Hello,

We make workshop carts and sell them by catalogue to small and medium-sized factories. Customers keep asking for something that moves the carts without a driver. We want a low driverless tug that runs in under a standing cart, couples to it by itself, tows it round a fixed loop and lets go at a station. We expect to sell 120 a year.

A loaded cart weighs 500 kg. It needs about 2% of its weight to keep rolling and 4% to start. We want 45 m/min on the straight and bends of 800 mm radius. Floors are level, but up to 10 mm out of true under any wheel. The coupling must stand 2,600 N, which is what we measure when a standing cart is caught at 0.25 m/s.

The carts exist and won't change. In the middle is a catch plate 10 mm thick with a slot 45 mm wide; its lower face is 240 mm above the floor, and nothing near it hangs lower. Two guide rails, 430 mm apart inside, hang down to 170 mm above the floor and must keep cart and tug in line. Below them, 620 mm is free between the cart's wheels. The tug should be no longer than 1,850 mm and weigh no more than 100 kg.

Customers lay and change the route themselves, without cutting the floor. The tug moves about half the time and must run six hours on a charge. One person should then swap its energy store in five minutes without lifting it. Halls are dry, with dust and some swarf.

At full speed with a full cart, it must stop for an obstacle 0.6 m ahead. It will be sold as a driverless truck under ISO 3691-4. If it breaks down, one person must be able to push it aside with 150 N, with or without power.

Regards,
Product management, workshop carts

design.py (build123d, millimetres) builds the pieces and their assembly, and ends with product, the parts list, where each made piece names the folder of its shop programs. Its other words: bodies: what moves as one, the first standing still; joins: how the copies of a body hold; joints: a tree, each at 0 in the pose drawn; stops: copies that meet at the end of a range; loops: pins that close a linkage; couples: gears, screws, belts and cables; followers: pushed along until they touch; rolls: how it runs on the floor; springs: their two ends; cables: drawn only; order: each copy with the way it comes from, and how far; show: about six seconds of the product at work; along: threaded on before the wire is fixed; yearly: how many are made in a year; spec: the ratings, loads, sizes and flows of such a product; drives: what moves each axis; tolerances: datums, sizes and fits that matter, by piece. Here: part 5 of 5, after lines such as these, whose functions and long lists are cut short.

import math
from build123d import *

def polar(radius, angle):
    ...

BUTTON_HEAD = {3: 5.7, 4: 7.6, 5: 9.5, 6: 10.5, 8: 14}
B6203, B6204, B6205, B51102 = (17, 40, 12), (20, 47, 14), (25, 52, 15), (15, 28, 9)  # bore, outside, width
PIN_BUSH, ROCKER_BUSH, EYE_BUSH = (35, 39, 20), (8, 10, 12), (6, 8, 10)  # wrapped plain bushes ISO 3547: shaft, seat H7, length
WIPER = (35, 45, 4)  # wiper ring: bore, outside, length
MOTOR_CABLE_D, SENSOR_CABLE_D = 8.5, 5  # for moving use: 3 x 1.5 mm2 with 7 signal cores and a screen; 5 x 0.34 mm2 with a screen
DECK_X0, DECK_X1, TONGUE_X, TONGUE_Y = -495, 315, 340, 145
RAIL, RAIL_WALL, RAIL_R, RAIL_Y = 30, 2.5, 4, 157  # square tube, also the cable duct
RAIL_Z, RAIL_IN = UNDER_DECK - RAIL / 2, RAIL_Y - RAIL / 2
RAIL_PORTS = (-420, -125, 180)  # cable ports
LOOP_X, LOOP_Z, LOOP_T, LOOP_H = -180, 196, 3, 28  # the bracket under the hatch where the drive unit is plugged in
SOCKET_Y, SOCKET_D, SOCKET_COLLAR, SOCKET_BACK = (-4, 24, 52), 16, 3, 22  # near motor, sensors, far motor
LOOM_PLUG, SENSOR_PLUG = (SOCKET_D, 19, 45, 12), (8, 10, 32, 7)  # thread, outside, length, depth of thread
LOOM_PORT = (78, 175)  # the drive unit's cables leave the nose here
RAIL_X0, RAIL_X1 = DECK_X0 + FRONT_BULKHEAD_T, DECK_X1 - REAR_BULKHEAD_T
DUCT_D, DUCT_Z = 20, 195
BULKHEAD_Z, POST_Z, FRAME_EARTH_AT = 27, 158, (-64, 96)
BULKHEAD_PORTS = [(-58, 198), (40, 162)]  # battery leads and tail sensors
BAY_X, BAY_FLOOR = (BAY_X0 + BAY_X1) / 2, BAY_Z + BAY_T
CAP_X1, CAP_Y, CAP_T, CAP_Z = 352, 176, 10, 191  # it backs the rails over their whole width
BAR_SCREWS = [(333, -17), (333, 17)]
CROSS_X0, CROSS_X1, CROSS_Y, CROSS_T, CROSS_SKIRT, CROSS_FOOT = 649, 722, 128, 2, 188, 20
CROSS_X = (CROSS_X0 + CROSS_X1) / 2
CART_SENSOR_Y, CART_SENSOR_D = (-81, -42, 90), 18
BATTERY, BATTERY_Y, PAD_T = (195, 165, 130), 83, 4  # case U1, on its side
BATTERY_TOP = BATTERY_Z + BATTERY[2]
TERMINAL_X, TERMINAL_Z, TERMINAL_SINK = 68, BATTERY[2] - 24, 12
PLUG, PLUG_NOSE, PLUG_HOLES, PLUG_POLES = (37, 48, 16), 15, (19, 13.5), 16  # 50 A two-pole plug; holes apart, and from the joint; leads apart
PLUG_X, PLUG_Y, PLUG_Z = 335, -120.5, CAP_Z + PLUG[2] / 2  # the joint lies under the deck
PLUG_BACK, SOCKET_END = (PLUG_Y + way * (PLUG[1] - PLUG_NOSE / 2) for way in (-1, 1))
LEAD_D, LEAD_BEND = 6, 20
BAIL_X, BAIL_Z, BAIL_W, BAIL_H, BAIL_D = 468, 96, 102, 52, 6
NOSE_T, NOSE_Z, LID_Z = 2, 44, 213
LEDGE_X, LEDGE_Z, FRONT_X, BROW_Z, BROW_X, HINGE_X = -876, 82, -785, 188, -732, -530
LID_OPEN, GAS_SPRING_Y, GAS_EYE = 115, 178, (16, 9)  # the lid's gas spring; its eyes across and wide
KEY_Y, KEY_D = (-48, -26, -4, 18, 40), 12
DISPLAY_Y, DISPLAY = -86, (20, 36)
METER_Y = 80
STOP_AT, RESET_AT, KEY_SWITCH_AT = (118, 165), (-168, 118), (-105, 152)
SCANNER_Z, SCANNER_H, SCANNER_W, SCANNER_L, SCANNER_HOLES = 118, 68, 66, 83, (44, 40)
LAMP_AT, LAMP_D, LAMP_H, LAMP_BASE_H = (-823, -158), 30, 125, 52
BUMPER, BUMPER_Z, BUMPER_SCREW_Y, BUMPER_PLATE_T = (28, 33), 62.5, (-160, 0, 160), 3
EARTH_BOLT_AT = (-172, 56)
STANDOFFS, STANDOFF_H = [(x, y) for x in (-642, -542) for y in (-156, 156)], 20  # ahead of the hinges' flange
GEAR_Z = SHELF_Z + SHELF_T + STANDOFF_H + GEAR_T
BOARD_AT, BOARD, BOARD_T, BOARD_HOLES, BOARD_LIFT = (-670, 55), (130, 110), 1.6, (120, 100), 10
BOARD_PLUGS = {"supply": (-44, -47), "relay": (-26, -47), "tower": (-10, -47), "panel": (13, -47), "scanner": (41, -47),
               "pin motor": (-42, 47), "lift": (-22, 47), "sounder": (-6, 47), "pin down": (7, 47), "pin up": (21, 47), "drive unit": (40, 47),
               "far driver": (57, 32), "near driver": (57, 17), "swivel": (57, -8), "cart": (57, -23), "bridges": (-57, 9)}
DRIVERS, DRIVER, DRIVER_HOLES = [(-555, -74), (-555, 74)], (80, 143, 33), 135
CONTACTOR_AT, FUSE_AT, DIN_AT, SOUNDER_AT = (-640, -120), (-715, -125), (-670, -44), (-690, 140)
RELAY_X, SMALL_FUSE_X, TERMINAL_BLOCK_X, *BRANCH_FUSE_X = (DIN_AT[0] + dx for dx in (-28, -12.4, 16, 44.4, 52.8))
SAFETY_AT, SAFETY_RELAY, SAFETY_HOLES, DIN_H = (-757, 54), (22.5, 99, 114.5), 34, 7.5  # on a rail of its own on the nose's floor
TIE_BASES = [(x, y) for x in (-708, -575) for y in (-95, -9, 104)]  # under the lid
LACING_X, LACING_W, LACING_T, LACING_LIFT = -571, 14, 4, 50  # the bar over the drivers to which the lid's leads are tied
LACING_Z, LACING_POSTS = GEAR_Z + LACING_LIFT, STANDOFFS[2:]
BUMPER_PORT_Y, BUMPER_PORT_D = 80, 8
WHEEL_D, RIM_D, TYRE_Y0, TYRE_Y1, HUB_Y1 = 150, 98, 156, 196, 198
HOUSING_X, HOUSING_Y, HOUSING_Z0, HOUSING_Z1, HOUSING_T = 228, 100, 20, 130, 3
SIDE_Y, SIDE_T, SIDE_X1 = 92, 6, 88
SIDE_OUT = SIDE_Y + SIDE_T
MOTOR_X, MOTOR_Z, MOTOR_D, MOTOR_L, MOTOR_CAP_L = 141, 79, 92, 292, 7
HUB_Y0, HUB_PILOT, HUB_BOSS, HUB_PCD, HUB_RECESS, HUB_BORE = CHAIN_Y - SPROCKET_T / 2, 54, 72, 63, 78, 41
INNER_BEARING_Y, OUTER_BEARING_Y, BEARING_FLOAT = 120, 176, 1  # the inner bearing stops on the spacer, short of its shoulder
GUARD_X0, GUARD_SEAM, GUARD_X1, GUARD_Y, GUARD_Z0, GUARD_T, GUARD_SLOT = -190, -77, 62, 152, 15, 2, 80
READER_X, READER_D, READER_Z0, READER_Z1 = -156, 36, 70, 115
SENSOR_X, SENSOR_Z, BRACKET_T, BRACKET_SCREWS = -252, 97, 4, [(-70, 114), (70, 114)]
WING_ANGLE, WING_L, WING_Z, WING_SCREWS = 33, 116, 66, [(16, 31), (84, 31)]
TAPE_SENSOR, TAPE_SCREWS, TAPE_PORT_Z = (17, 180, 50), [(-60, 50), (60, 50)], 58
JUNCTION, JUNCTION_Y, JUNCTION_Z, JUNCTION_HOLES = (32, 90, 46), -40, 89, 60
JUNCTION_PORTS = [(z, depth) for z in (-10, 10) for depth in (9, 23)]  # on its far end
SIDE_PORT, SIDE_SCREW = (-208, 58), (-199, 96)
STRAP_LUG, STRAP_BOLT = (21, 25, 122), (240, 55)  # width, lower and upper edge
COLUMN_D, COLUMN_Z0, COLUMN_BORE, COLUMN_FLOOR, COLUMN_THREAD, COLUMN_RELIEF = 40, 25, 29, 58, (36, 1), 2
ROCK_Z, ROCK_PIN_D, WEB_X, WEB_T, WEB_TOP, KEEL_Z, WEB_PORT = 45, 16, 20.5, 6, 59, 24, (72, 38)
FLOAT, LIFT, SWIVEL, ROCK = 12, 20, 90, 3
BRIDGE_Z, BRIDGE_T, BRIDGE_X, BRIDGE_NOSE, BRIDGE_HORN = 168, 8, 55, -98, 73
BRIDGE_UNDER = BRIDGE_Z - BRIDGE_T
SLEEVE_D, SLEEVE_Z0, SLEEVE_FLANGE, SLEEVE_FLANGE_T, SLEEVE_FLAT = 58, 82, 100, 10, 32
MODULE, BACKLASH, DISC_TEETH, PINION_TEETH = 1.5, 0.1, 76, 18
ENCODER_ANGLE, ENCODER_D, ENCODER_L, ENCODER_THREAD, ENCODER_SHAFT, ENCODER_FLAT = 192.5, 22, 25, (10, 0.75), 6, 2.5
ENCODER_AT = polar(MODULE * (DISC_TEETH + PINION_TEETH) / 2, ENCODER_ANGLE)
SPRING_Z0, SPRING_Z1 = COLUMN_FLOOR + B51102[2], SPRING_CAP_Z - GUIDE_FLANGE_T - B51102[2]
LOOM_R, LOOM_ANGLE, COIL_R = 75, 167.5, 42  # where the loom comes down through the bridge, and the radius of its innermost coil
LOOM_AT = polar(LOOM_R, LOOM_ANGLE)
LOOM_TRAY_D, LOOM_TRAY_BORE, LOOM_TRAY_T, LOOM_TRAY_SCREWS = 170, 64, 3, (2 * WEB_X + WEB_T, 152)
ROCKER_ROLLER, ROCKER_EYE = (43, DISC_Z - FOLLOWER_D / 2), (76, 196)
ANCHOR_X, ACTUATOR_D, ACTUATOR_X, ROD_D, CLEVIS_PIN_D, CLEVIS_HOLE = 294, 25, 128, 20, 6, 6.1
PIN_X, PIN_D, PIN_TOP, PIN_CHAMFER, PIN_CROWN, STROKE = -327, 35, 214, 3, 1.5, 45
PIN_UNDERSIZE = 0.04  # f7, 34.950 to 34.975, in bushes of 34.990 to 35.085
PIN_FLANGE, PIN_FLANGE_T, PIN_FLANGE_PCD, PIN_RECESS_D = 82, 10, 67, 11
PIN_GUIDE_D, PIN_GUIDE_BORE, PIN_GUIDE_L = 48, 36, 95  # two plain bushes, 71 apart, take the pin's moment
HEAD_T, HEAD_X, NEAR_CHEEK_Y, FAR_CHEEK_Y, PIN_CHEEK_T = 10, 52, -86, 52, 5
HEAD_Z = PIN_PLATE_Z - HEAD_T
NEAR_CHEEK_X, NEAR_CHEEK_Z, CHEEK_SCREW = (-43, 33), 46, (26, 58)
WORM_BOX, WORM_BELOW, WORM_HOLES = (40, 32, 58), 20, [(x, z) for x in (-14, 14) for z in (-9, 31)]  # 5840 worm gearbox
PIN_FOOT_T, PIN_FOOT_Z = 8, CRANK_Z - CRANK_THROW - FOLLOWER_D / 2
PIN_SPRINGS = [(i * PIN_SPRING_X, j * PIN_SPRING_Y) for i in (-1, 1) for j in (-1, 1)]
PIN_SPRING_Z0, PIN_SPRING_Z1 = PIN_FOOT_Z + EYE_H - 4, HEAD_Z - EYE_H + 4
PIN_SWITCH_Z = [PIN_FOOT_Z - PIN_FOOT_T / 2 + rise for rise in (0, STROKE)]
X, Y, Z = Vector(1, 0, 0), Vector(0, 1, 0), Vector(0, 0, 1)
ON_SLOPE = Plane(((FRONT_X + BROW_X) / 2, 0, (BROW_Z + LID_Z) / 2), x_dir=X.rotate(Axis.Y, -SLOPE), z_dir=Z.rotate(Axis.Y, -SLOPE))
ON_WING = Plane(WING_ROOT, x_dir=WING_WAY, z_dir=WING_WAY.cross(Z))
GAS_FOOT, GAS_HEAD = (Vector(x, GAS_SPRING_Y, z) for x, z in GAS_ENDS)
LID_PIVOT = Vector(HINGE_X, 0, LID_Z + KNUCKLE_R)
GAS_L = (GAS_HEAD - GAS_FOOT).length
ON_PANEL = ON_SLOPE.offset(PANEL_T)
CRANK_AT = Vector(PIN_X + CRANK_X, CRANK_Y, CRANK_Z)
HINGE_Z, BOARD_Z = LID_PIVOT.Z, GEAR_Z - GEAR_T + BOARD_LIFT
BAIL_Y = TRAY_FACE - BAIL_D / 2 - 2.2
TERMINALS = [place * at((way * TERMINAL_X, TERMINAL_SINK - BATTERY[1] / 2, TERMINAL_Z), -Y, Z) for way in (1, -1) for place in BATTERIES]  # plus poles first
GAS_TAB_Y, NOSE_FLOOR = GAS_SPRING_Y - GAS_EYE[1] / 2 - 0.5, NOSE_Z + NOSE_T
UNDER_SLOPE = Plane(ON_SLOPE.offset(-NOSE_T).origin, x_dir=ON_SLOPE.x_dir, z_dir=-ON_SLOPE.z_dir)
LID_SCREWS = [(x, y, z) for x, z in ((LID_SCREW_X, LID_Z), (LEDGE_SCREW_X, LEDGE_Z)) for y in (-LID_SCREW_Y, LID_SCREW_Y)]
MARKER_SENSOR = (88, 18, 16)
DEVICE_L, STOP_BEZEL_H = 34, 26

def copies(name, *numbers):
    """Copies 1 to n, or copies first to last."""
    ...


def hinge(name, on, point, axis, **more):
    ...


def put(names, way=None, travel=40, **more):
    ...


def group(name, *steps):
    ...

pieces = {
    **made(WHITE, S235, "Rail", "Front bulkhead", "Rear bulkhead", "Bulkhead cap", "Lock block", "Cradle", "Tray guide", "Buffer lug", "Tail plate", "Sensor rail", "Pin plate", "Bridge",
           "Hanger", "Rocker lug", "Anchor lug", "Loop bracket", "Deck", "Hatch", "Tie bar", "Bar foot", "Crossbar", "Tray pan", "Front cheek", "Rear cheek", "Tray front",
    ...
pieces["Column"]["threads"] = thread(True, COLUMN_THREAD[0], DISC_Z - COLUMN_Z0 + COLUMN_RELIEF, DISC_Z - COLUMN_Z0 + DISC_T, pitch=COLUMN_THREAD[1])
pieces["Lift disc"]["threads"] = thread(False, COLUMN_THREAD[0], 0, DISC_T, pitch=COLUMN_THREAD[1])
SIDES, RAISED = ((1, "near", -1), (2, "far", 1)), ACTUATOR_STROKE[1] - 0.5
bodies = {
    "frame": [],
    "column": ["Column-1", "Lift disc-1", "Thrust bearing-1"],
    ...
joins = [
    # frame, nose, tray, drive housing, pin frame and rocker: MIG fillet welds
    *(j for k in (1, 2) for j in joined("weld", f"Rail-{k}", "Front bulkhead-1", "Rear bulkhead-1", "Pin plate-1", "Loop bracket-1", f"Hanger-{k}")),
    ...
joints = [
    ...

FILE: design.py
    hinge("bail", "tray", (BAIL_X, BAIL_Y, BAIL_Z), -X, slack=True),
    *({"name": f"lid screw {k}", "type": "screw", "on": "frame", "moves": f"lid screw {k}", "at": list(p), "axis": [0, 0, 1], "pitch": 1, "range": [0, 9 * 360],
        "comes_out": True} for k, p in enumerate(LID_SCREWS, 1)),
    # shut, its 7 N m outweigh the gas spring's 2.5; from about 40 degrees the spring carries it to its damped end stop
    hinge("lid", "frame", LID_PIVOT, Y, range=[0, LID_OPEN], holds_by=["Gas spring-1", "Gas spring rod-1"], after={f"lid screw {k}": 9 * 360 for k in range(1, 5)}),
    hinge("gas spring rod", "frame", GAS_FOOT, Y),
    {"name": "gas spring", "type": "slide", "on": "gas spring rod", "moves": "gas spring", "at": list((GAS_FOOT + GAS_HEAD) / 2), "axis": list((GAS_HEAD - GAS_FOOT) / GAS_L)},
]


def drive_side(k, out):
    """Gearmotor, axle, wheel, chain and guards of one side; out points away from the middle."""
    four = lambda name: copies(name, 4 * k - 3, 4 * k)
    two = lambda name: copies(name, 2 * k - 1, 2 * k)
    return [
        # the motor's screws are tightened once the chain is on and taut: a key passes 2 clear of its links
        put([f"Drive motor-{k}", f"Motor cap-{k}", f"Brake cover screw-{k}", f"Brake lever-{k}", f"Motor shaft-{k}"], -out, 260),
        put(four("Motor washer"), out), put(four("Motor screw"), out),
        put(f"Motor sprocket-{k}", out), put(f"Sprocket set screw-{k}", Z, 12),
        put(f"Stub axle-{k}", out), put(four("Axle screw"), out),
        group(f"wheel {k}", put(f"Wheel hub-{k}"), put(f"Tyre-{k}", out, 50), put([f"Wheel bearing-{2 * k}", f"Wheel bearing inner ring-{2 * k}"], out),
              put(f"Bearing spacer-{k}", -out, 80), put([f"Wheel bearing-{2 * k - 1}", f"Wheel bearing inner ring-{2 * k - 1}"], -out), put(f"Chain wheel-{k}", -out),
              put(copies("Chain wheel screw", 6 * k - 5, 6 * k), -out)),
        put(f"@wheel {k}", out, 100), put(f"Wheel washer-{k}", out), put(f"Wheel bolt-{k}", out), put(f"Chain-{k}", in_place="threaded"),
        put(f"Wheel guard-{k}", Z, 150), group(f"guard {k}", put(f"Chain guard-{k}"), put(two("Guard nut"), -out)),
        put(f"@guard {k}", out, 70), put(two("Guard washer"), out), put(two("Guard screw"), out), put(f"Blanking cap-{k}", out),
    ]


def steer(angle, seconds):
    """The wheels turn against each other and swing the drive unit."""
    turn = round(angle * (TYRE_Y0 + TYRE_Y1) / WHEEL_D, 1)
    return {"move": {"column.turn": angle, "near wheel": turn, "far wheel": -turn}, "seconds": seconds}


order = [
    # frame weldment
    put(copies("Rail", 2)), put("Pin plate-1", Z), put("Front bulkhead-1", -X), put("Rear bulkhead-1", X), put("Anchor lug-1", -X), put("Loop bracket-1", Z),
    # the rocker's lugs are reamed in line before the bridge goes into the frame
    group("bridge", put("Bridge-1"), put(copies("Rocker lug", 2) + copies("Cap post", 4), Z)),
    put(copies("Hanger", 2), Z, 60), put("@bridge", -Z, 60), put("Lock block-1", X), put("Cradle-1", X),
    # a gauge sets the buffers' lugs from the lock block, to 0.3
    put(copies("Tray guide", 4), Z, 140), put(copies("Buffer lug", 2), Y), put("Bulkhead cap-1", Z), put("Tail plate-1", X), put("Sensor rail-1", Z),
    put("Grommet-1", Y), put(copies("Grommet", 2, 4), -Y), put(copies("Bulkhead grommet", 2) + ["Frame earth screw-1", "Small grommet-1"], -X, 15),
    put("Cap bush-1", -Z, 20), put(copies("Rivet nut", 4) + ["Bridge grommet-1"], Z), put(copies("Loom socket", 3), X), put(copies("Socket nut", 3), -X),
    # pivot sleeve and rocker
    group("sleeve", put("Pivot sleeve-1"), put("Pivot bush-1", Z, 90)), put("@sleeve", -Z), put(copies("Sleeve screw", 4), -Z),
    *(step for k in (1, 2) for step in (group(f"peg {k}", put(f"Stop peg-{k}"), put(f"Swivel buffer-{k}", Z, 50)), put(f"@peg {k}", -Z))), put(copies("Stop peg screw", 2), Z),
    put(["Swivel sensor-1", "Swivel sensor shaft-1"], -Z, 60),
    group("rocker", put("Rocker-1"), put("Rocker hub-1", -Y), put(["Rocker bush-1", "Eye bush-1"], -Y), put("Rocker bush-2", Y),
          put(["Follower stud-1", "Follower roller-1"], -Y), put("Follower nut-1", Y)),
    put("@rocker", Z, 70), put("Rocker pin-1", -Y, 65), put("Rocker pin nut-1", Y),
    # drive unit
    group("drive unit",
          # webs, keel and side plates are welded and reamed in line before the housing goes on
          group("pivot frame", put(copies("Pivot web", 2)), put("Keel-1", -Z), put("Side plate-1", -Y), put("Side plate-2", Y)), put("@pivot frame"),
          group("housing", put("Drive housing-1"), put(copies("Stop pad", 2), -Z), put(copies("Housing nut", 2), X)), put("@housing", Z, 120), put("Strap lug-1", X),
          put("Guard post-1", -Y), put("Guard post-2", Y),
          put(["Web grommet-1", "Small grommet-2"], -X), put("Web grommet-2", X), put(["Side grommet-1", "Earth washer-1", "Strap bolt-1"], -Y),
          put("Unit earth screw-1", -Y), put("Strap nut-1", Y),
          {"put": ["Loom tray-1"], "path": [[130, 0, 0], [0, 0, -70]]}, put(copies("Loom tray screw", 4), Z, 90),
          put("Column-1", Z, 120), put("Rocking pin-1", -X, 65), put("Rocking pin clip-1", -Y, 30),
          put("Junction box-1", -Z, 110), put(copies("Junction box screw", 2), X), put(copies("Sensor plug", 4), Y, 15),
          *drive_side(1, -Y), *drive_side(2, Y),
          group("reader", put("Reader bracket-1"), put("Tag reader-1", -Y), put(copies("Reader screw", 2), Y)), put("@reader", -Y), put(copies("Reader bracket screw", 2), -Y),
          group("sensors", put("Sensor bracket-1"), put("Tape sensor-1", -Z, 70), put(copies("Tape sensor screw", 2), -X), put("Marker sensor-1", -Z),
                put(copies("Marker sensor screw", 2), ON_WING.z_dir)),
          put("@sensors", -X, 90), put(copies("Sensor bracket screw", 2), -X)),
    put("@drive unit", -Z, 180),
    put("Lift disc-1", Z), put("Sensor pinion-1", Z, 50), put("Pinion set screw-1", X.rotate(Axis.Z, ENCODER_ANGLE), 10), put(copies("Loom plug", 3), X, 15),
    # the cap's own screws draw it down over the spring's whole preload, and let it up again
    put("Thrust bearing-1", Z, 160), put("Suspension spring-1", Z, 150), put("Thrust bearing-2", Z), put("Spring guide-1", Z),
    put("Spring cap-1", Z), put(copies("Spring cap screw", 4), Z, 60),
    put(["Lift actuator-1", "Actuator rod-1"], Z, 50), put(copies("Clevis pin", 2), -Y, 28), put(copies("Clevis pin clip", 2), Z),
    # tow pin unit
    group("pin unit",
          put("Pin head-1"), put(["Motor cheek-1", "Switch cheek-1"], -Z), put("Stop post-1", -Z), put("Stop post screw-1", Z),
          group("pin guide", put("Pin guide-1"), put("Pin bush-1", Z), put("Pin bush-2", -Z), put("Pin wiper-1", Z)),
          put("@pin guide", Z, 100), put(copies("Pin guide screw", 4), Z), put(copies("Spring eye", 4), -Z), put("Pin earth screw-1", -Y),
          group("pin motor", put(["Pin motor-1", "Pin motor shaft-1"]),
                group("crank", put("Crank-1"), put(["Follower stud-2", "Follower roller-2"], Y), put("Follower nut-2", -Y)), put("@crank", Y),
                    put("Crank set screw-1", Z, 15)),
          {"put": ["@pin motor"], "path": [[0, 16, 0], [0, 0, -150]]}, put(copies("Pin motor screw", 4), -Y), put("Shaft disc-1", -Y), put("Disc set screw-1", Z, 20),
          group("pin", put("Pin foot-1"), put("Tow pin-1", Z), put("Pin foot screw-1", -Z), put(copies("Spring eye", 5, 8), Z), put("Pin buffer-1", Z)),
          put("@pin", -Z, 190), put("Shoulder screw-1", -Z, 90), put(copies("Pin spring", 2), -X), put(copies("Pin spring", 3, 4), X), put(copies("Pin switch", 2), Y),
              put(copies("Pin switch nut", 2), Y)),
    put("@pin unit", -Z, 200), put(copies("Pin unit screw", 4), Z),
    # tail
    put(["Rear fork-1", "Rear wheel-1", "Rear tyre-1"], -Z), put(["Rear fork-2", "Rear wheel-2", "Rear tyre-2"], -Z), put(copies("Castor screw", 8), -Z),
    put(copies("Roller post", 2), Z), put(copies("Guide roller", 2) + copies("Guide roller inner ring", 2), Z), put(copies("Guide roller washer", 2), Z),
        put(copies("Guide roller bolt", 2), Z),
    put(copies("Cart sensor", 3), Z), put(copies("Cart sensor nut", 3), -Z), put("Crossbar-1", Z), put(copies("Crossbar screw", 4), Z),
    group("tie bar", put("Bar foot-1"), put("Tie bar-1", Z)), put("@tie bar", Z), put(copies("Tie bar screw", 2) + copies("Foot screw", 4), Z),
    put("Battery socket-1", Z), put(copies("Socket screw", 2), Z), put(copies("Tray buffer", 2), -Y, 15),
    # nose
    group("nose", put("Nose tub-1"), group("shelf", put("Castor shelf-1"), put(copies("Shelf nut", 4), -Z)), put("@shelf", Z, 140),
          group("wall", put("Nose wall-1"), put(copies("Hinge nut", 4), -Z)), put("@wall", X, 50), put("Bumper plate-1", -X), put(copies("Lid tab", 4) + ["Gas spring tab-1"], Z),
          put("Bumper bush-1", X), put("Wall grommet-1", -X, 15), put(copies("Floor nut", 2), -Z), put("Relay rail-1", Z), put(copies("Relay rail screw", 2), Z),
          put("Earth bolt-1", X), {"put": ["Earth nut-1"], "path": [[-14, 0, 0], [-70, 50, 0], [0, 0, -60]]},
          *(put([f"Castor stem-{k}", f"Castor fork-{k}", f"Castor wheel-{k}"], -Z, 90) for k in (1, 2)), put(copies("Castor nut", 2), Z),
          put(["Bumper rail-1", "Bumper-1"], -X), put(copies("Bumper screw", 3), X), put(copies("Plate standoff", 4), Z)),
    put("@nose", -X), put(copies("Nose washer", 4), -X), put(copies("Nose screw", 4) + copies("Duct grommet", 2), -X),
    {"put": ["Gas spring-1", "Gas spring rod-1"], "path": [[0, 0, 25], [0, -30, 0], [0, 0, 160]]}, put("Gas spring screw-1", Y),
    group("electrics", put("Electrical plate-1"), put(copies("Clinch nut", 12) + copies("Board standoff", 4), -Z), put("Control board-1", Z), put(copies("Board screw", 4), Z),
          put(copies("Motor driver", 2) + ["Contactor-1", "Fuse holder-1", "Sounder-1", "DIN rail-1"], Z), put(copies("Unit screw", 10) + copies("DIN rail screw", 2), Z),
          put(["Stop relay-1", "Control fuse-1", "Terminal block-1", *copies("Driver fuse", 2)], Z)),
    {"put": ["@electrics"], "path": [[0, 0, 4], [-30, 0, 0], [0, 0, 100]]}, put(copies("Plate screw", 2) + copies("Lacing standoff", 2), Z),
    put("Lacing bar-1", Z), put(copies("Lacing bar screw", 2), Z), put("Safety relay-1", Z, 170),
    group("lid", put("Lid-1"), put("Gas spring tab-2", -Z), put(copies("Leaf nut", 4) + copies("Window nut", 4), -Z), put(copies("Slope nut", 4), UNDER_SLOPE.z_dir, 15),
          put(copies("Cable tie base", 6), -Z),
          group("window", put("Window frame-1"), put("Window pane-1", -Z)), put("@window", Z), put(copies("Window screw", 4), Z),
          group("panel", put("Control panel-1"), put(copies("Panel key", 5) + ["Station display-1", "Battery meter-1"], ON_SLOPE.z_dir),
              put(copies("Key nut", 5), -ON_SLOPE.z_dir)),
          put("@panel", ON_SLOPE.z_dir), put(copies("Panel screw", 4), ON_SLOPE.z_dir),
          put(["Stop button-1", "Stop button head-1"], -X), put(["Reset button-1", "Main switch-1"], -X), put(copies("Panel nut", 3), X),
          put(["Scanner-1", "Scanner head-1", "Scanner guard-1", "Scanner window-1"], -X), put(copies("Scanner screw", 4), X),
          put(["Signal tower-1", "Tower lens-1", "Tower cap-1"], Z), put("Tower nut-1", -Z), put("Pull handle-1", Z), put(copies("Pull handle screw", 2), -Z),
          put(copies("Lid leaf", 2) + copies("Fixed leaf", 2), Z), put(copies("Leaf screw", 4), Z)),
    put("@lid", Z, 160), put(copies("Hinge screw", 4) + copies("Lid screw", 4), Z), put("Gas spring screw-2", Y),
    # deck
    group("deck", put("Deck-1"), put(copies("Hatch tab", 6), -Z)), put("@deck", Z, 110), put(copies("Deck screw", 4), Z), put("Hatch-1", Z), put(copies("Hatch screw", 6), Z),
    # battery tray
    group("tray", put("Tray pan-1"), put("Front cheek-1", -X), put("Rear cheek-1", X), put("Tray front-1", -Y), put(["Bail clip-1", "Bail-1"], -Y),
          *(step for first, way in ((1, -X), (3, X)) for step in (
              put(copies("Tray roller washer", first, first + 1), way), put(copies("Tray roller", first, first + 1) + copies("Tray roller inner ring", first, first + 1), way),
              put(copies("Roller bush", first, first + 1), way), put(copies("Tray roller screw", first, first + 1), -way))),
          put("Battery pad-1", Z, 170), put(copies("Battery block", 3, 4), Y), put(copies("Battery block", 5, 6), -Y),
          *(step for k, name, way in SIDES for step in (
              group(f"battery {k}", put(f"Battery-{k}"), put([f"Terminal fuse-{k}", f"Terminal clamp-{k}"], Y * way)), put(f"@battery {k}", Z, 170))),
          group("stay", put("Tray stay-1"), put(copies("Battery block", 2), -Z)), put("@stay", Z), put("Stay screw-1", -X), put("Stay screw-2", X)),
    put("@tray", -Y, 420), put("Tray bolt-1", -Y),
    {"put": ["Tray catch-1", "Catch pin-1"], "path": [[20, 0, 0], [0, -60, 0]]},
    group("plug", put("Battery plug-1"), put("Plug handle-1", Z), put("Plug hood-1", -Z), put(copies("Plug screw", 2) + copies("Hood screw", 2), -Z)),
    put("@plug", -Y, 120),
]


def cable(d, finish, *stations):
    """A cable through points on the body last named; a point may carry its direction, or else takes the mean of the ways from the last one and to the next."""
    marks = []
    for station in stations:
        if isinstance(station, str):
            body = station
        else:
            marks.append((body, Vector(station[:3]), station[3] if len(station) > 3 else None))
    ways = [way or (marks[min(k + 1, len(marks) - 1)][1] - point).normalized() + (point - marks[max(k - 1, 0)][1]).normalized() if 0 < k < len(marks) - 1 else way
        for k, (body, point, way) in enumerate(marks)]
    return {"d": d, "finish": finish, "through": [[body, list(point), list(way.normalized())] for (body, point, _), way in zip(marks, ways)]}


def bend(point, way, toward, radius, degrees=90):
    """A cable's round bend that begins at a point, heading along way."""
    centre = Vector(point) + toward * radius
    return [(*(centre + (way * v - toward * u) * radius), way * u + toward * v) for u, v in (polar(1, angle) for angle in range(0, degrees + 1, 45))]


def backward(stations):
    return [(x, y, z, -way) for x, y, z, way in reversed(stations)]


def board(plug, way=Z):
    """A cable's end on one of the control board's plugs."""
    x, y = BOARD_PLUGS[plug]
    return (BOARD_AT[0] + x, BOARD_AT[1] + y, BOARD_Z + BOARD_T + 8, way)


def duct(port, dy, dz):
    """From the nose along the far rail, and out of one of its ports."""
    y, z = RAIL_Y + dy, DUCT_Z + dz
    return [(DECK_X0 - 20, y, z, X), (DECK_X0 + 20, y, z, X), (port - 22, RAIL_Y + 5, RAIL_Z + dz - 2, X), (port, RAIL_IN - 2, RAIL_Z + dz, -Y)]


def battery_lead(way):
    """From the back of the socket's front (way -1) or rear (way 1) pole through the bulkhead and the near rail into the nose."""
    port, dz, radius = RAIL_PORTS[2], -3.2 * way, LEAD_BEND + LEAD_D * (way > 0)
    return [*bend((PLUG_X + way * PLUG_POLES / 2, SOCKET_END, PLUG_Z), Y, -X, radius), (RAIL_X1 - 10, SOCKET_END + radius, PLUG_Z, -X),
            (RAIL_X1 - 40, SOCKET_END + radius - 8, RAIL_Z + dz), *backward(bend((port, 2 - RAIL_IN, RAIL_Z + dz), Y, X, 50, 45)),
            (port - 22, -RAIL_Y - 5, RAIL_Z + dz - 2, -X), (DECK_X0 + 20, -RAIL_Y, DUCT_Z + dz, -X), (DECK_X0 - 20, -RAIL_Y, DUCT_Z + dz, -X)]


def plug_lead(way):
    """Forward into the plug's hood, and round into the back of its front (way -1) or rear (way 1) pole."""
    return ["battery plug", *backward(bend((PLUG_X + way * PLUG_POLES / 2, PLUG_BACK, PLUG_Z), -Y, X, LEAD_BEND + LEAD_D * (way < 0)))]


def unit_feed(k):
    """From the nose through the front bulkhead's window and past the pin unit, to a socket on the loop bracket."""
    y, z = LOOM_PORT[0] + LOOM_SHIFT[k], LOOM_PORT[1]
    return [(DECK_X0 - NOSE_T, y, z, X), (PIN_X + 15, y, z, X), (LOOP_X - SOCKET_BACK, SOCKET_Y[k], LOOP_Z, X)]


def swivel_loop(k, turns):
    """From its plug down through the bridge, and in a flat coil round the sleeve, which winds and unwinds with the swivel.
    The three lie on each other; their first quarter turn slopes down to the tray, and lies flat when the unit is lifted."""
    shift, start, rise = LOOM_SHIFT[k], LOOM_ANGLE + 27.5, LIFT + LOOM_R * math.sin(math.radians(ROCK))
    drop, z, bend = Vector(LOOM_AT) + polar(shift, LOOM_ANGLE - 90), COIL_Z + LOOM_SHIFT[-1] - shift, 35 + shift
    coil = []
    for step in range(round(8 * turns) + 1):
        radius, angle = max(COIL_R, LOOM_R - (LOOM_R - COIL_R) * step / 10), start + 45 * step
        height = z - (z - COIL_Z) * min(max(step - 11, 0) / 3, 1) if step else z + rise
        coil.append((*polar(radius, angle), height, Vector(polar(1, angle + 90 + 4 * (step < 10)))))
    return ["frame", (LOOP_X + SOCKET_COLLAR + LOOM_PLUG[2], SOCKET_Y[k], LOOP_Z, X), (drop.X, drop.Y, BRIDGE_UNDER + 3, -Z), (drop.X, drop.Y, z + rise + bend, -Z),
            coil[0], "drive unit", *coil[2:]]


def motor_end(way):
    """From the innermost coil through the tray's slot into the near (way -1) or far (way 1) motor."""
    return [(way * 33, way * -28, COIL_Z - 1.5), (way * 52, way * -8, 53), (way * 76, way * 2, 48, X * way), (way * (MOTOR_X - 37), way * 2, MOTOR_Z - 24, Vector(2 * way, 0, 1))]


def box_lead(k):
    """From a plug on the junction box down, and forward under the far gearhead."""
    (z, inward), y = JUNCTION_PORTS[k], 66 + 6 * k
    x = HOUSING_X - HOUSING_T - inward
    return [(x, JUNCTION_Y + JUNCTION[1] / 2 + SENSOR_PLUG[2], JUNCTION_Z + z, Y), (x, y, 52, -Z), (MOTOR_X + 38, y, UNDER_MOTOR, -X), (MOTOR_X - 45, y, UNDER_MOTOR, -X)]


def front_lead(k):
    """From the junction box through both webs, across the unit and under the near gearhead."""
    (y, z), (dy, dz) = WEB_PORT, polar(3, 120 * k + 60)
    return [*box_lead(k), (34, y + dy, z + dz, -X), (-30, y + dy, z + dz, -X), (-42 - 4.5 * k, 45, UNDER_MOTOR + 2, -Y), (-42 - 4.5 * k, -45, UNDER_MOTOR, -Y),
            (45 - MOTOR_X, 4.5 * k - 90, UNDER_MOTOR, -X), (-MOTOR_X - 38, 4.5 * k - 90, UNDER_MOTOR, -X)]


def side_lead(dz):
    """Up behind the drive unit's near side plate, and out of it."""
    x, z = SIDE_PORT
    return [(x + dz, -66, 38 + dz, Vector(0, 1, 2)), (x, -88, z + dz, -Y), (x, -SIDE_OUT - 6, z + dz, -Y)]


def pole(k, way=1):
    """Where a lead leaves (way 1) or enters (way -1) the boot of a battery's terminal."""
    return (*(TERMINALS[k] * Pos(20, 0, 13.5)).position, Z * way)


def over_edge(x, way):
    """The top of a battery lead's bend over the lid of the near (way -1) or far (way 1) battery."""
    return (x, way * (BATTERY_Y + BATTERY[1] / 2 - 17), BATTERY_TOP + 14)


def lid_loop(y):
    """Under the lid to its last tie base, and in a free loop under the hinges back to a tie on the lacing bar.
    There are 170 of lead between the two ties, which lie 95 apart when the lid is open."""
    z, low = LID_Z - 7, LACING_Z + LACING_T + 2.5
    return [(-700, y, z, X), (TIE_BASES[-1][0], y, z, X), "frame", *bend((DECK_X0 - 6 - LID_LOOP_R, y, z), X, -Z, LID_LOOP_R, 180)[2:],
            *((LACING_X + way * LACING_W / 2, y, low, -X) for way in (1, -1))]


RED, DARK, GREY = "red rubber", "black rubber", "grey rubber"
LEAD_Z, FRONT_POLE, REAR_POLE = BATTERY_TOP + 4.5, BAY_X - TERMINAL_X, BAY_X + TERMINAL_X
DEVICE_X, LID_LOOP_R, MOTOR_BEND, UNDER_LACING = FRONT_X + DEVICE_L, 21, 30, LACING_Z - MOTOR_CABLE_D / 2
TERMINAL_TOP, DRIVER_TOP, SMALL_FUSE_TOP = GEAR_Z + 47.5, GEAR_Z + 18, GEAR_Z + 34.5
PANEL_LEADS = [DISPLAY_Y + DISPLAY[1] / 2, *(y + way * KEY_D / 2 for y in KEY_Y for way in (-1, 1)), METER_Y - DISPLAY[1] / 2]
TAPE_BACK, UNDER_MOTOR = SENSOR_X + BRACKET_T + TAPE_SENSOR[0], HOUSING_Z0 + 7
LOOM_SHIFT, COIL_Z = [way * (MOTOR_CABLE_D + SENSOR_CABLE_D) / 2 for way in (-1, 0, 1)], WEB_TOP + LOOM_TRAY_T + MOTOR_CABLE_D / 2
STRIP_X, STOP_RELAY_TOP, SAFETY_TOP = DRIVERS[0][0] - DRIVER[0] / 2 + 6, GEAR_Z + 44, NOSE_FLOOR + DIN_H + 0.6 * SAFETY_RELAY[2]


def safety_end(dx, dy):
    """Down onto a terminal of the safety relay."""
    return [(SAFETY_AT[0] + dx, SAFETY_AT[1] + dy, SAFETY_TOP + rise, -Z) for rise in (30, 0)]


# Rails:
#   24 V battery, 35 Ah: a 50 A terminal fuse on the plus pole of each battery, plug, 6 mm2 leads in the near rail, 40 A fuse.
#   24 V drives, 30 A peak: from the fuse through the contactor and a 20 A fuse for each motor driver; plus and return are 2.5 mm2 each.
#   24 V control, 4 A: from the fuse through the 5 A control fuse and the main switch to the terminal block,
#     which feeds the safety relay, its contacts and the control board, and gathers all returns.
#   24 V bridges, 3 A: from the board through the safety relay's third contact back to the board.
#   24 V sensors, 0.7 A: from the board, behind a 1.1 A resettable fuse.
#   5 V logic, 0.2 A: from the board's converter.
# Stop circuit, all by contacts:
#   The stop button and the bumper drop the safety relay, and only the reset button restores it. It cuts all four drives:
#     its first contact the contactor's coil, its second the plus of both brakes and the drivers' enable inputs, its third the bridges of pin and lift.
#   The stop relay's contacts lie in series with the first two. The scanner's stop output feeds its coil, so an obstacle 0.6 m ahead
#     cuts the wheel drives and closes their brakes, and the train stands within 0.45 m. The board can drop that relay, but can't hold it.
#   With none of its four select lines drawn, the scanner watches its largest field, as wide as the cart. The board draws three of them by the floor's tags:
#     as wide as the body for running alone, swung into each bend, and short and narrow at 0.25 m/s for running in under a cart and up to an end station.
# Freeing the vehicle:
#   Held in its third position, the main switch bridges the bumper's two channels, so that the reset button works; the stop button stays in force.
#     Its third contact draws the fourth select line, for a field without a stop zone, and lets the board only creep backward, lift the wheels and draw the pin.
#   Without current, a lever on each motor frees its brake, and 55 N push the vehicle; 125 N on the pin's foot press it down out of the cart.
#     Each lever's contact lies in series with its brake's coil, and the driver won't start with that circuit open.
# Loads:
#   drive motors with brakes and Hall sensors, 15 A peak each: one driver each, 3 x 1.5 mm2 and 7 signal cores, a plug on the loop bracket, swivel loop
#   pin motor, 1.5 A, and lift actuator, 2 A: the board's two bridges, far rail
#   tape sensor, marker sensor, tag reader: the board's RS-485 port and an input, a plug on the loop bracket, swivel loop, junction box
#   pin switches, swivel sensor, cart sensors: board inputs, far rail and tie bar
#   scanner (8 cores), panel (10 cores) and signal tower: board, lid loop; sounder: a board output
# Plugs on the board; only those with the same pin-out are alike:
#   MC 2 poles: supply. VH 2: bridges. PH 3: tower; PH 4: swivel sensor; PH 5: stop relay.
#   XH 2: sounder; XH 3: pin switches and cart sensors; XH 4: drivers; XH 5: pin motor and lift; XH 6: drive unit; XH 8: scanner; XH 10: panel.
# Cables are tied to the bases under the lid, to the lacing bar, at the grommets, to the loom tray's slots and to the side plates' windows; ties and lugs are left out
cables = [
    # batteries, plug and fuse
    cable(LEAD_D, DARK, "tray", pole(0), (*over_edge(REAR_POLE, -1), Y), (REAR_POLE, -110, LEAD_Z, Y), (REAR_POLE, 110, LEAD_Z, Y), (*over_edge(REAR_POLE, 1), Y), pole(3, -1)),
    # the plug's leads lie in slack loops on the near battery
    cable(LEAD_D, DARK, "tray", pole(2), (*over_edge(FRONT_POLE, -1), Y), (431, -124, 182, X), (458, -152, 188, -Y), (428, -181, 194, -X), *plug_lead(1)),
    cable(LEAD_D, DARK, "tray", pole(1), (*over_edge(FRONT_POLE, 1), -Y), (FRONT_POLE, 110, LEAD_Z, -Y), *bend((424, -100, LEAD_Z), -Y, X, LEAD_BEND),
          *bend((490, -100 - LEAD_BEND, LEAD_Z), X, -Y, LEAD_BEND, 180), (420, -187, 184), *plug_lead(-1)),
    cable(LEAD_D, RED, "frame", *battery_lead(-1), (-680, -152, 194, -X), (FUSE_AT[0], FUSE_AT[1] - 18, GEAR_Z + 28, -Z)),
    cable(LEAD_D, DARK, "frame", *battery_lead(1), (-590, -130, 192), (-625, -62, 197), (DIN_AT[0] + 32, DIN_AT[1], TERMINAL_TOP, -Z)),
    cable(LEAD_D, RED, "frame", (FUSE_AT[0], FUSE_AT[1] + 15, GEAR_Z + 28, Z), (-680, -116, 202, X), (CONTACTOR_AT[0] - 12, CONTACTOR_AT[1], GEAR_Z + 56, -Z)),
    cable(LEAD_D, RED, "frame", (CONTACTOR_AT[0] + 12, CONTACTOR_AT[1] + 12, GEAR_Z + 56, Z), (-625, -88, 199, Y),
          *((sum(BRANCH_FUSE_X) / 2, DIN_AT[1] - 24, z, -Z) for z in (178, SMALL_FUSE_TOP))),
    # control supply
    cable(3, RED, "frame", (FUSE_AT[0] - 6, FUSE_AT[1] + 20, GEAR_Z + 28, Z), (-704, -96, 178), (SMALL_FUSE_X, DIN_AT[1] - 24, SMALL_FUSE_TOP, -Z)),
    *(cable(3, RED, "lid", (DEVICE_X, KEY_SWITCH_AT[0] + 5 * way, KEY_SWITCH_AT[1], X), (DEVICE_X + 16, -89 + 2 * way, 185, Z), *lid_loop(-89 + 2 * way), *end)
      for way, end in ((-1, [(-628, -91, 187, -X), (-656, -74, 203), (-664, -36, 204), (SMALL_FUSE_X, DIN_AT[1] + 24, 180, -Z), (SMALL_FUSE_X, DIN_AT[1] + 24, SMALL_FUSE_TOP, -Z)]),
                       (1, [(-626, -87, 186, -X), (-654, -66, 196), (DIN_AT[0], DIN_AT[1] - 8, TERMINAL_TOP, -Z)]))),
    cable(4, RED, "frame", (DIN_AT[0] - 4, DIN_AT[1], TERMINAL_TOP, Z), (-684, -22, 197), (-722, 16, 184), *safety_end(6, -30)),
    # drivers and board
    *(cable(4, RED, "frame", (x, DIN_AT[1] + 24, SMALL_FUSE_TOP, Z), (-604, 20 * way - 6, 178 + 2 * way), (STRIP_X, 30 * way, DRIVER_TOP + 16, -Z), (STRIP_X, 30 * way, DRIVER_TOP, -Z))
      for way, x in zip((1, -1), BRANCH_FUSE_X)),
    *(cable(4, DARK, "frame", (DIN_AT[0] + 36, DIN_AT[1] + 6 * way, TERMINAL_TOP, Z), (-612, 22 * way - 22, 190), (STRIP_X, 40 * way, DRIVER_TOP + 24, -Z), (STRIP_X, 40 * way, DRIVER_TOP, -Z))
      for way in (-1, 1)),
    cable(4, DARK, "frame", (DIN_AT[0], DIN_AT[1] + 8, TERMINAL_TOP, Z), (-678, -4, 188), (-706, 6, 172), board("supply", -Z)),
    cable(4, GREY, "frame", (RELAY_X + 5, DIN_AT[1] + 28, STOP_RELAY_TOP, Z), (RELAY_X + 3, -4, 181, Y), (RELAY_X + 2, 8, 168, -Z), board("relay", -Z)),
    *(cable(3, GREY, "frame", board(plug), (-602, (75 + y) / 2, 168), (-590, y + 10, DRIVER_TOP, -Z)) for plug, (x, y) in zip(("near driver", "far driver"), DRIVERS)),
    cable(4, GREY, "frame", board("sounder"), (-683, 121, 162, Y), (*SOUNDER_AT, GEAR_Z + 18, -Z)),
    # stop circuit and lid
    cable(3, DARK, "frame", (LEDGE_X, BUMPER_PORT_Y, BUMPER_Z, X), (-810, 95, BUMPER_Z), (-768, 124, 105, Z), (-764, 112, 138, -Y), safety_end(-6, 45)[1]),
    cable(4, DARK, "lid", (DEVICE_X, *STOP_AT, X), (DEVICE_X + 18, STOP_AT[0], 185, Z), *lid_loop(104), (-660, 98, 186), (-730, 94, 184), *safety_end(0, 38)),
    # the reset button's cable swings outward, round the electrical plate's corner
    cable(5, DARK, "lid", *bend((DEVICE_X, *RESET_AT), X, Z.rotate(Axis.X, 45), 18), (DEVICE_X + 18, RESET_AT[0] - 12, 175), *lid_loop(-100),
          (-628, -97, 184, -X), (-716, -70, 190), (-746, -8, 184), *safety_end(-6, -36)),
    # the main switch's back-off contacts: two go on in the reset button's cable to the safety relay, one in the panel's cable to the board
    cable(4, DARK, "lid", *bend((DEVICE_X - 8, KEY_SWITCH_AT[0], KEY_SWITCH_AT[1] - 11), -Z, -Y, KEY_SWITCH_AT[1] - 11 - RESET_AT[1]), (DEVICE_X - 8, RESET_AT[0] + 11, RESET_AT[1], -Y)),
    cable(3, GREY, "lid", (DEVICE_X - 6, KEY_SWITCH_AT[0] + 2, KEY_SWITCH_AT[1] + 11, Z), (*ON_PANEL.from_local_coords((-2, DISPLAY_Y - 15, -14)), ON_PANEL.z_dir)),
    cable(4, GREY, "frame", (RELAY_X - 6, DIN_AT[1] + 28, STOP_RELAY_TOP, Z), (-722, -4, 178), *safety_end(6, -42)),
    cable(4, RED, "frame", board("bridges"), (-730, 70, 168), (-741, 80, 176), *safety_end(6, 30)),
    cable(3, GREY, "frame", (RELAY_X - 5, DIN_AT[1] - 28, STOP_RELAY_TOP, Z), (-690, -94, 184), (CONTACTOR_AT[0] - 22, CONTACTOR_AT[1], GEAR_Z + 35, X)),
    *(cable(4, GREY, "frame", (RELAY_X + 6, DIN_AT[1] + 26 * way, STOP_RELAY_TOP, Z), (-670, DIN_AT[1] + 30 * way, 190, X), (-612, 40 * way - 22, 186), (STRIP_X, 52 * way, DRIVER_TOP + 18, -Z),
            (STRIP_X, 52 * way, DRIVER_TOP, -Z)) for way in (-1, 1)),
    cable(5, GREY, "lid", (FRONT_X, 0, SCANNER_Z + SCANNER_H / 2, X), (-765, 0, 153, X), (-738, 0, 185), *lid_loop(0), (-606, 2, 186, -X), (-629, 8, 163, -Z), board("scanner", -Z)),
    cable(4, GREY, "lid", (*(ON_SLOPE.origin + Vector(5, DISPLAY_Y, -11)), X), (-734, -60, 200), (-724, -24, 204), *lid_loop(-10), (-635, -2, 180), board("panel", -Z)),
    *(cable(4, GREY, "lid", (*ON_SLOPE.from_local_coords((0, a, -10)), Y), (*ON_SLOPE.from_local_coords((0, b, -10)), Y))
        for a, b in zip(PANEL_LEADS[::2], PANEL_LEADS[1::2])),
    cable(4, GREY, "lid", (*LAMP_AT, LEDGE_Z - 14, -Z), (-800, -145, 57, X), (-772, -135, 90, Z), (-752, -66, 150), (-724, -30, 192), *lid_loop(-18),
        (-655, -2, 180), board("tower", -Z)),
    # drive unit
    cable(MOTOR_CABLE_D, DARK, "frame", *bend((STRIP_X, -120, DRIVER_TOP), Z, Y.rotate(Axis.Z, -5), UNDER_LACING - DRIVER_TOP), (LACING_X, -45, UNDER_LACING, Y),
          *bend((LACING_X, LOOM_PORT[0] + LOOM_SHIFT[0] - MOTOR_BEND, UNDER_LACING), Y, X, MOTOR_BEND), *unit_feed(0)),
    cable(SENSOR_CABLE_D, GREY, "frame", board("drive unit"), (-608, 90, 178), (-565, LOOM_PORT[0], 184, X), *unit_feed(1)),
    cable(MOTOR_CABLE_D, DARK, "frame", (STRIP_X, 94, DRIVER_TOP, Z), *bend((STRIP_X, 94, DRIVER_TOP + 19), Z, X, MOTOR_BEND), *unit_feed(2)),
    cable(MOTOR_CABLE_D, DARK, *swivel_loop(0, 1.75), *motor_end(-1)),
    cable(SENSOR_CABLE_D, GREY, *swivel_loop(1, 1.25), (32, -25, COIL_Z + 4), (49, -3, 57), (58, 26, 40), *backward(box_lead(0))),
    cable(MOTOR_CABLE_D, DARK, *swivel_loop(2, 1.25), *motor_end(1)),
    cable(4, DARK, "drive unit", *front_lead(1), *side_lead(-2.1), (-209, -122, 58), (-214, -142, WING_SCREWS[0][1] + MARKER_SENSOR[1] / 2, -Z)),
    cable(4, DARK, "drive unit", *front_lead(2), *side_lead(2.1), (-198, -150, 78), (READER_X - READER_D / 2, -GUARD_Y - 24, 90, X)),
    cable(4, GREY, "drive unit", *front_lead(3), (-200, -45, 36, Y), (5 - HOUSING_X, 0, TAPE_PORT_Z, -X), (TAPE_BACK, 0, TAPE_PORT_Z, -X)),
    # tow pin
    cable(4, DARK, "frame", board("pin motor"), (-650, 150, 190), *duct(RAIL_PORTS[0], -5, 3), (-418, 0, 185), (-395, -62, 165), (CRANK_AT.X - 15.5, -65, 160, X)),
    *(cable(3, GREY, "frame", board(("pin down", "pin up")[k]), (-620, 148, 200), *duct(RAIL_PORTS[0], -6 + 3 * k, -3), (-395, 112, 170), (PIN_X - 14, 106, z + 18),
        (PIN_X, FAR_CHEEK_Y + PIN_CHEEK_T + 25, z, -Y))
      for k, z in enumerate(PIN_SWITCH_Z)),
    # lift and tail
    cable(4, DARK, "frame", board("lift"), (-635, 140, 194), *duct(RAIL_PORTS[2], 4, 4), (215, 80, 196), "actuator", (ANCHOR_X - 24, 14, ROCKER_EYE[1], -Y)),
    cable(3, GREY, "frame", board("swivel"), (-570, 130, 203), *duct(RAIL_PORTS[1], 0, 0), (-112, 90, 196), (-72, 32, 192), (LOOM_AT[0] + 7, LOOM_AT[1] - 2, BRIDGE_Z, -Z),
          (LOOM_AT[0] + 7, LOOM_AT[1] - 2, BRIDGE_UNDER - 3, -Z), (ENCODER_AT[0], ENCODER_AT[1] + ENCODER_D / 2, BRIDGE_UNDER - 18, -Y)),

    cable(4, GREY, "frame", board("cart"), (-565, 125, 200), *duct(RAIL_PORTS[2], 0, -4), (260, 55, 172), (DECK_X1 - 4, *BULKHEAD_PORTS[1], X), (331, 20, 165),
        (BAR_SCREWS[0][0] - 2, 0, CAP_Z - 8, Z),
          (350, 0, 196, X), (600, 0, 195, X), (CROSS_X0, 0, 185, X), (CROSS_X - 22, 0, 185, X), (CROSS_X, -20, 185, -Y),
              (CROSS_X, CART_SENSOR_Y[1] + CART_SENSOR_D / 2, 185, -Y)),
    cable(3, GREY, "frame", (CROSS_X, CART_SENSOR_Y[1] - CART_SENSOR_D / 2, 185, -Y), (CROSS_X, CART_SENSOR_Y[0] + CART_SENSOR_D / 2, 185, -Y)),
    cable(3, GREY, "frame", (CROSS_X + 4, CART_SENSOR_Y[1] + 8, 185, Y), (CROSS_X + 4, CART_SENSOR_Y[2] - 8, 185, Y)),
    # bonding leads, against static and for the screens
    cable(2.5, DARK, "frame", (DECK_X0 - 10, *EARTH_BOLT_AT, -X), (-545, -190, 62), (-660, -190, 62, -X), (-688, -184, 110, Z), (-668, -168, 136),
        (STANDOFFS[0][0] - BUTTON_HEAD[5] / 2, STANDOFFS[0][1], GEAR_Z + 1.5, X)),
    cable(2.5, DARK, "frame", (RAIL_X1 - 1.5, FRAME_EARTH_AT[0], FRAME_EARTH_AT[1] + 4, Z), (RAIL_X1 - 3, -62, 160, Z), "actuator", (ANCHOR_X - 14, -40, ROCKER_EYE[1] - 8, -X)),
    cable(2.5, DARK, "drive unit", (STRAP_BOLT[0], 12 - HOUSING_Y, STRAP_BOLT[1], Y), (244, -74, 72, Z), (HOUSING_X + 2, JUNCTION_Y - JUNCTION_HOLES / 2, JUNCTION_Z, -X)),
    cable(2.5, DARK, "drive unit", (SIDE_SCREW[0], -SIDE_OUT - 1.5, SIDE_SCREW[1] - 4, -Z), (-205, -110, 72), (SIDE_PORT[0] - 3, -SIDE_OUT, SIDE_PORT[1], Y),
        (SIDE_PORT[0] - 3, -SIDE_Y + 4, SIDE_PORT[1], Y), (-208, -72, 90, Z), (7 - HOUSING_X, *BRACKET_SCREWS[0], -X)),
    cable(2.5, DARK, "frame", (PIN_X + CHEEK_SCREW[0] + 4, NEAR_CHEEK_Y - 1.5, CHEEK_SCREW[1], X), (-284, -78, 62, Y), (-296, -66, 72), (CRANK_AT.X + WORM_BOX[0] / 2, -65, 80, -X)),
]

product = {
    "name": "Low-profile tow AGV",
    "yearly": 120,
    "pieces": pieces,
    "bodies": bodies,
    "joins": joins,
    "joints": joints,
    "stops": [
        {"joint": "column.slide", "at": -FLOAT, "between": ["Lift disc-1", "Pivot sleeve-1"]},
        {"joint": "column.slide", "at": LIFT, "between": ["Lift disc-1", "Spring cap-1"]},
        *({"joint": "column.turn", "at": way * SWIVEL, "between": [f"Stop pad-{k}", f"Swivel buffer-{3 - k}"]} for k, name, way in SIDES),
        *({"joint": "rock", "at": way * ROCK, "between": ["Keel-1", "Column-1"]} for way in (-1, 1)),
        {"joint": "tow pin", "at": STROKE, "between": ["Pin buffer-1", "Stop post-1"]},
        {"joint": "lid", "at": LID_OPEN, "between": ["Gas spring-1", "Gas spring rod-1"]},
        {"joint": "tray", "at": 0, "between": ["Tray pan-1", "Tray buffer-1"]},
        {"joint": "battery plug", "at": 0, "between": ["Battery plug-1", "Battery socket-1"]},
        {"joint": "tray catch", "at": 0, "between": ["Catch pin-1", "Tray catch-1"]},
    ],
    "loops": [{"between": ["lift", "rocker"], "at": [ROCKER_EYE[0], 0, ROCKER_EYE[1]], "axis": [0, 1, 0]},
              {"between": ["gas spring", "lid"], "at": list(GAS_HEAD), "axis": [0, 1, 0]}],
    "couples": [{"follows": f"{name} motor", "drive": f"{name} wheel", "between": [f"Motor sprocket-{k}", f"Chain wheel-{k}"], "belt": f"Chain-{k}"}
        for k, name, way in SIDES] + [{"follows": "swivel sensor", "drive": "column.turn", "ratio": -DISC_TEETH / PINION_TEETH, "between": ["Sensor pinion-1", "Lift disc-1"]}],
    "followers": [{"joint": "tow pin", "between": ["Pin foot-1", "Follower roller-2"], "toward": 1},
                  {"joint": "column.slide", "between": ["Lift disc-1", "Follower roller-1"], "toward": -1}],
    "springs": [{"copy": "Suspension spring-1", "from": ["column", [0, 0, SPRING_Z0]], "to": ["frame", [0, 0, SPRING_Z1]]},
                *({"copy": f"Pin spring-{k}", "from": ["tow pin", [PIN_X + x, y, PIN_SPRING_Z0]], "to": ["frame", [PIN_X + x, y, PIN_SPRING_Z1]]}
                  for k, (x, y) in enumerate(PIN_SPRINGS, 1))],
    "rolls": {"along": [-1, 0, 0], "wheels": [[f"{name} {wheel}", f"{tyre}-{k}"]
        for wheel, tyre in (("wheel", "Tyre"), ("rear wheel", "Rear tyre"), ("castor wheel", "Castor wheel")) for k, name, way in SIDES]},
    "drives": [
        # 0.48 N m x 15 x 27 / 13 x 0.8 = 12 N m; 573 degrees a second are 45 m/min. Both wheels pull 290 N rated. They grip with 420 N,
        # and with 325 N while the column slides down against its bush's friction;
        *({"joint": f"{name} wheel", "by": [f"Drive motor-{k}", f"Motor shaft-{k}"], "rated": 11, "peak": 23, "speed": 573, "brake": True} for k, name, way in SIDES),
        {"joint": "pin crank", "by": ["Pin motor-1", "Pin motor shaft-1"], "rated": 3, "peak": 7, "speed": 96, "brake": True},
        {"joint": "lift", "by": ["Lift actuator-1", "Actuator rod-1"], "rated": 2000, "peak": 2300, "speed": 5, "brake": True},
    ],
    "tolerances": {
        "Wheel hub": {"features": [{"at": [0, 0, y + B6204[2] / 2 - HUB_Y0], "size": [-0.012, 0.012]} for y in (INNER_BEARING_Y, OUTER_BEARING_Y)]},
        "Stub axle": {"features": [{"at": [B6204[0] / 2, 0, OUTER_BEARING_Y - SIDE_OUT], "size": "h7"}]},
        "Pin guide": {"features": [{"at": [0, 0, PIN_FLANGE_T - depth + PIN_BUSH[2] / 2], "size": "H7"} for depth in (WIPER[2] + PIN_BUSH[2], PIN_GUIDE_L)]},
        "Tow pin": {"features": [{"at": [(PIN_D - PIN_UNDERSIZE) / 2, 0, HEAD_Z - PIN_FOOT_Z], "size": [-0.01, 0.015]}]},
        "Pivot sleeve": {"features": [{"at": [0, 0, -SLEEVE_FLANGE_T], "size": "H7"}]},
        "Column": {"features": [{"at": [COLUMN_D / 2 - 0.025, 0, SLEEVE_Z0], "size": [0, 0.025]}]},
    },
    "cables": cables,
    "order": order,
    "show": [
        {"move": {"lift": RAISED}, "seconds": 0.6},
        {"move": {"lift": 0}, "seconds": 0.5},
        steer(45, 0.7), steer(-45, 1), steer(0, 0.6),
        {"move": {"roll": 500}, "seconds": 1.2},
        {"move": {"pin crank": 180}, "seconds": 0.9},
        {"move": {"roll": 1100}, "seconds": 1.4},
        {"move": {"pin crank": 360}, "seconds": 0.8},
    ],
    "spec": {"size": [1640, 422, 219], "grams": 100000, "volts": 24, "watts": 100, "run_hours": 6,
             # the snatch of a 500 kg cart caught at 0.25 m/s, at the top of the raised pin; the vehicle's own mass takes it, through pin plate and rails
             "loads": [{"on": "Tow pin-1", "newtons": 2600, "way": [1, 0, 0], "at": [PIN_X, 0, PIN_TOP + STROKE - PIN_CROWN - PIN_CHAMFER]}]},
}
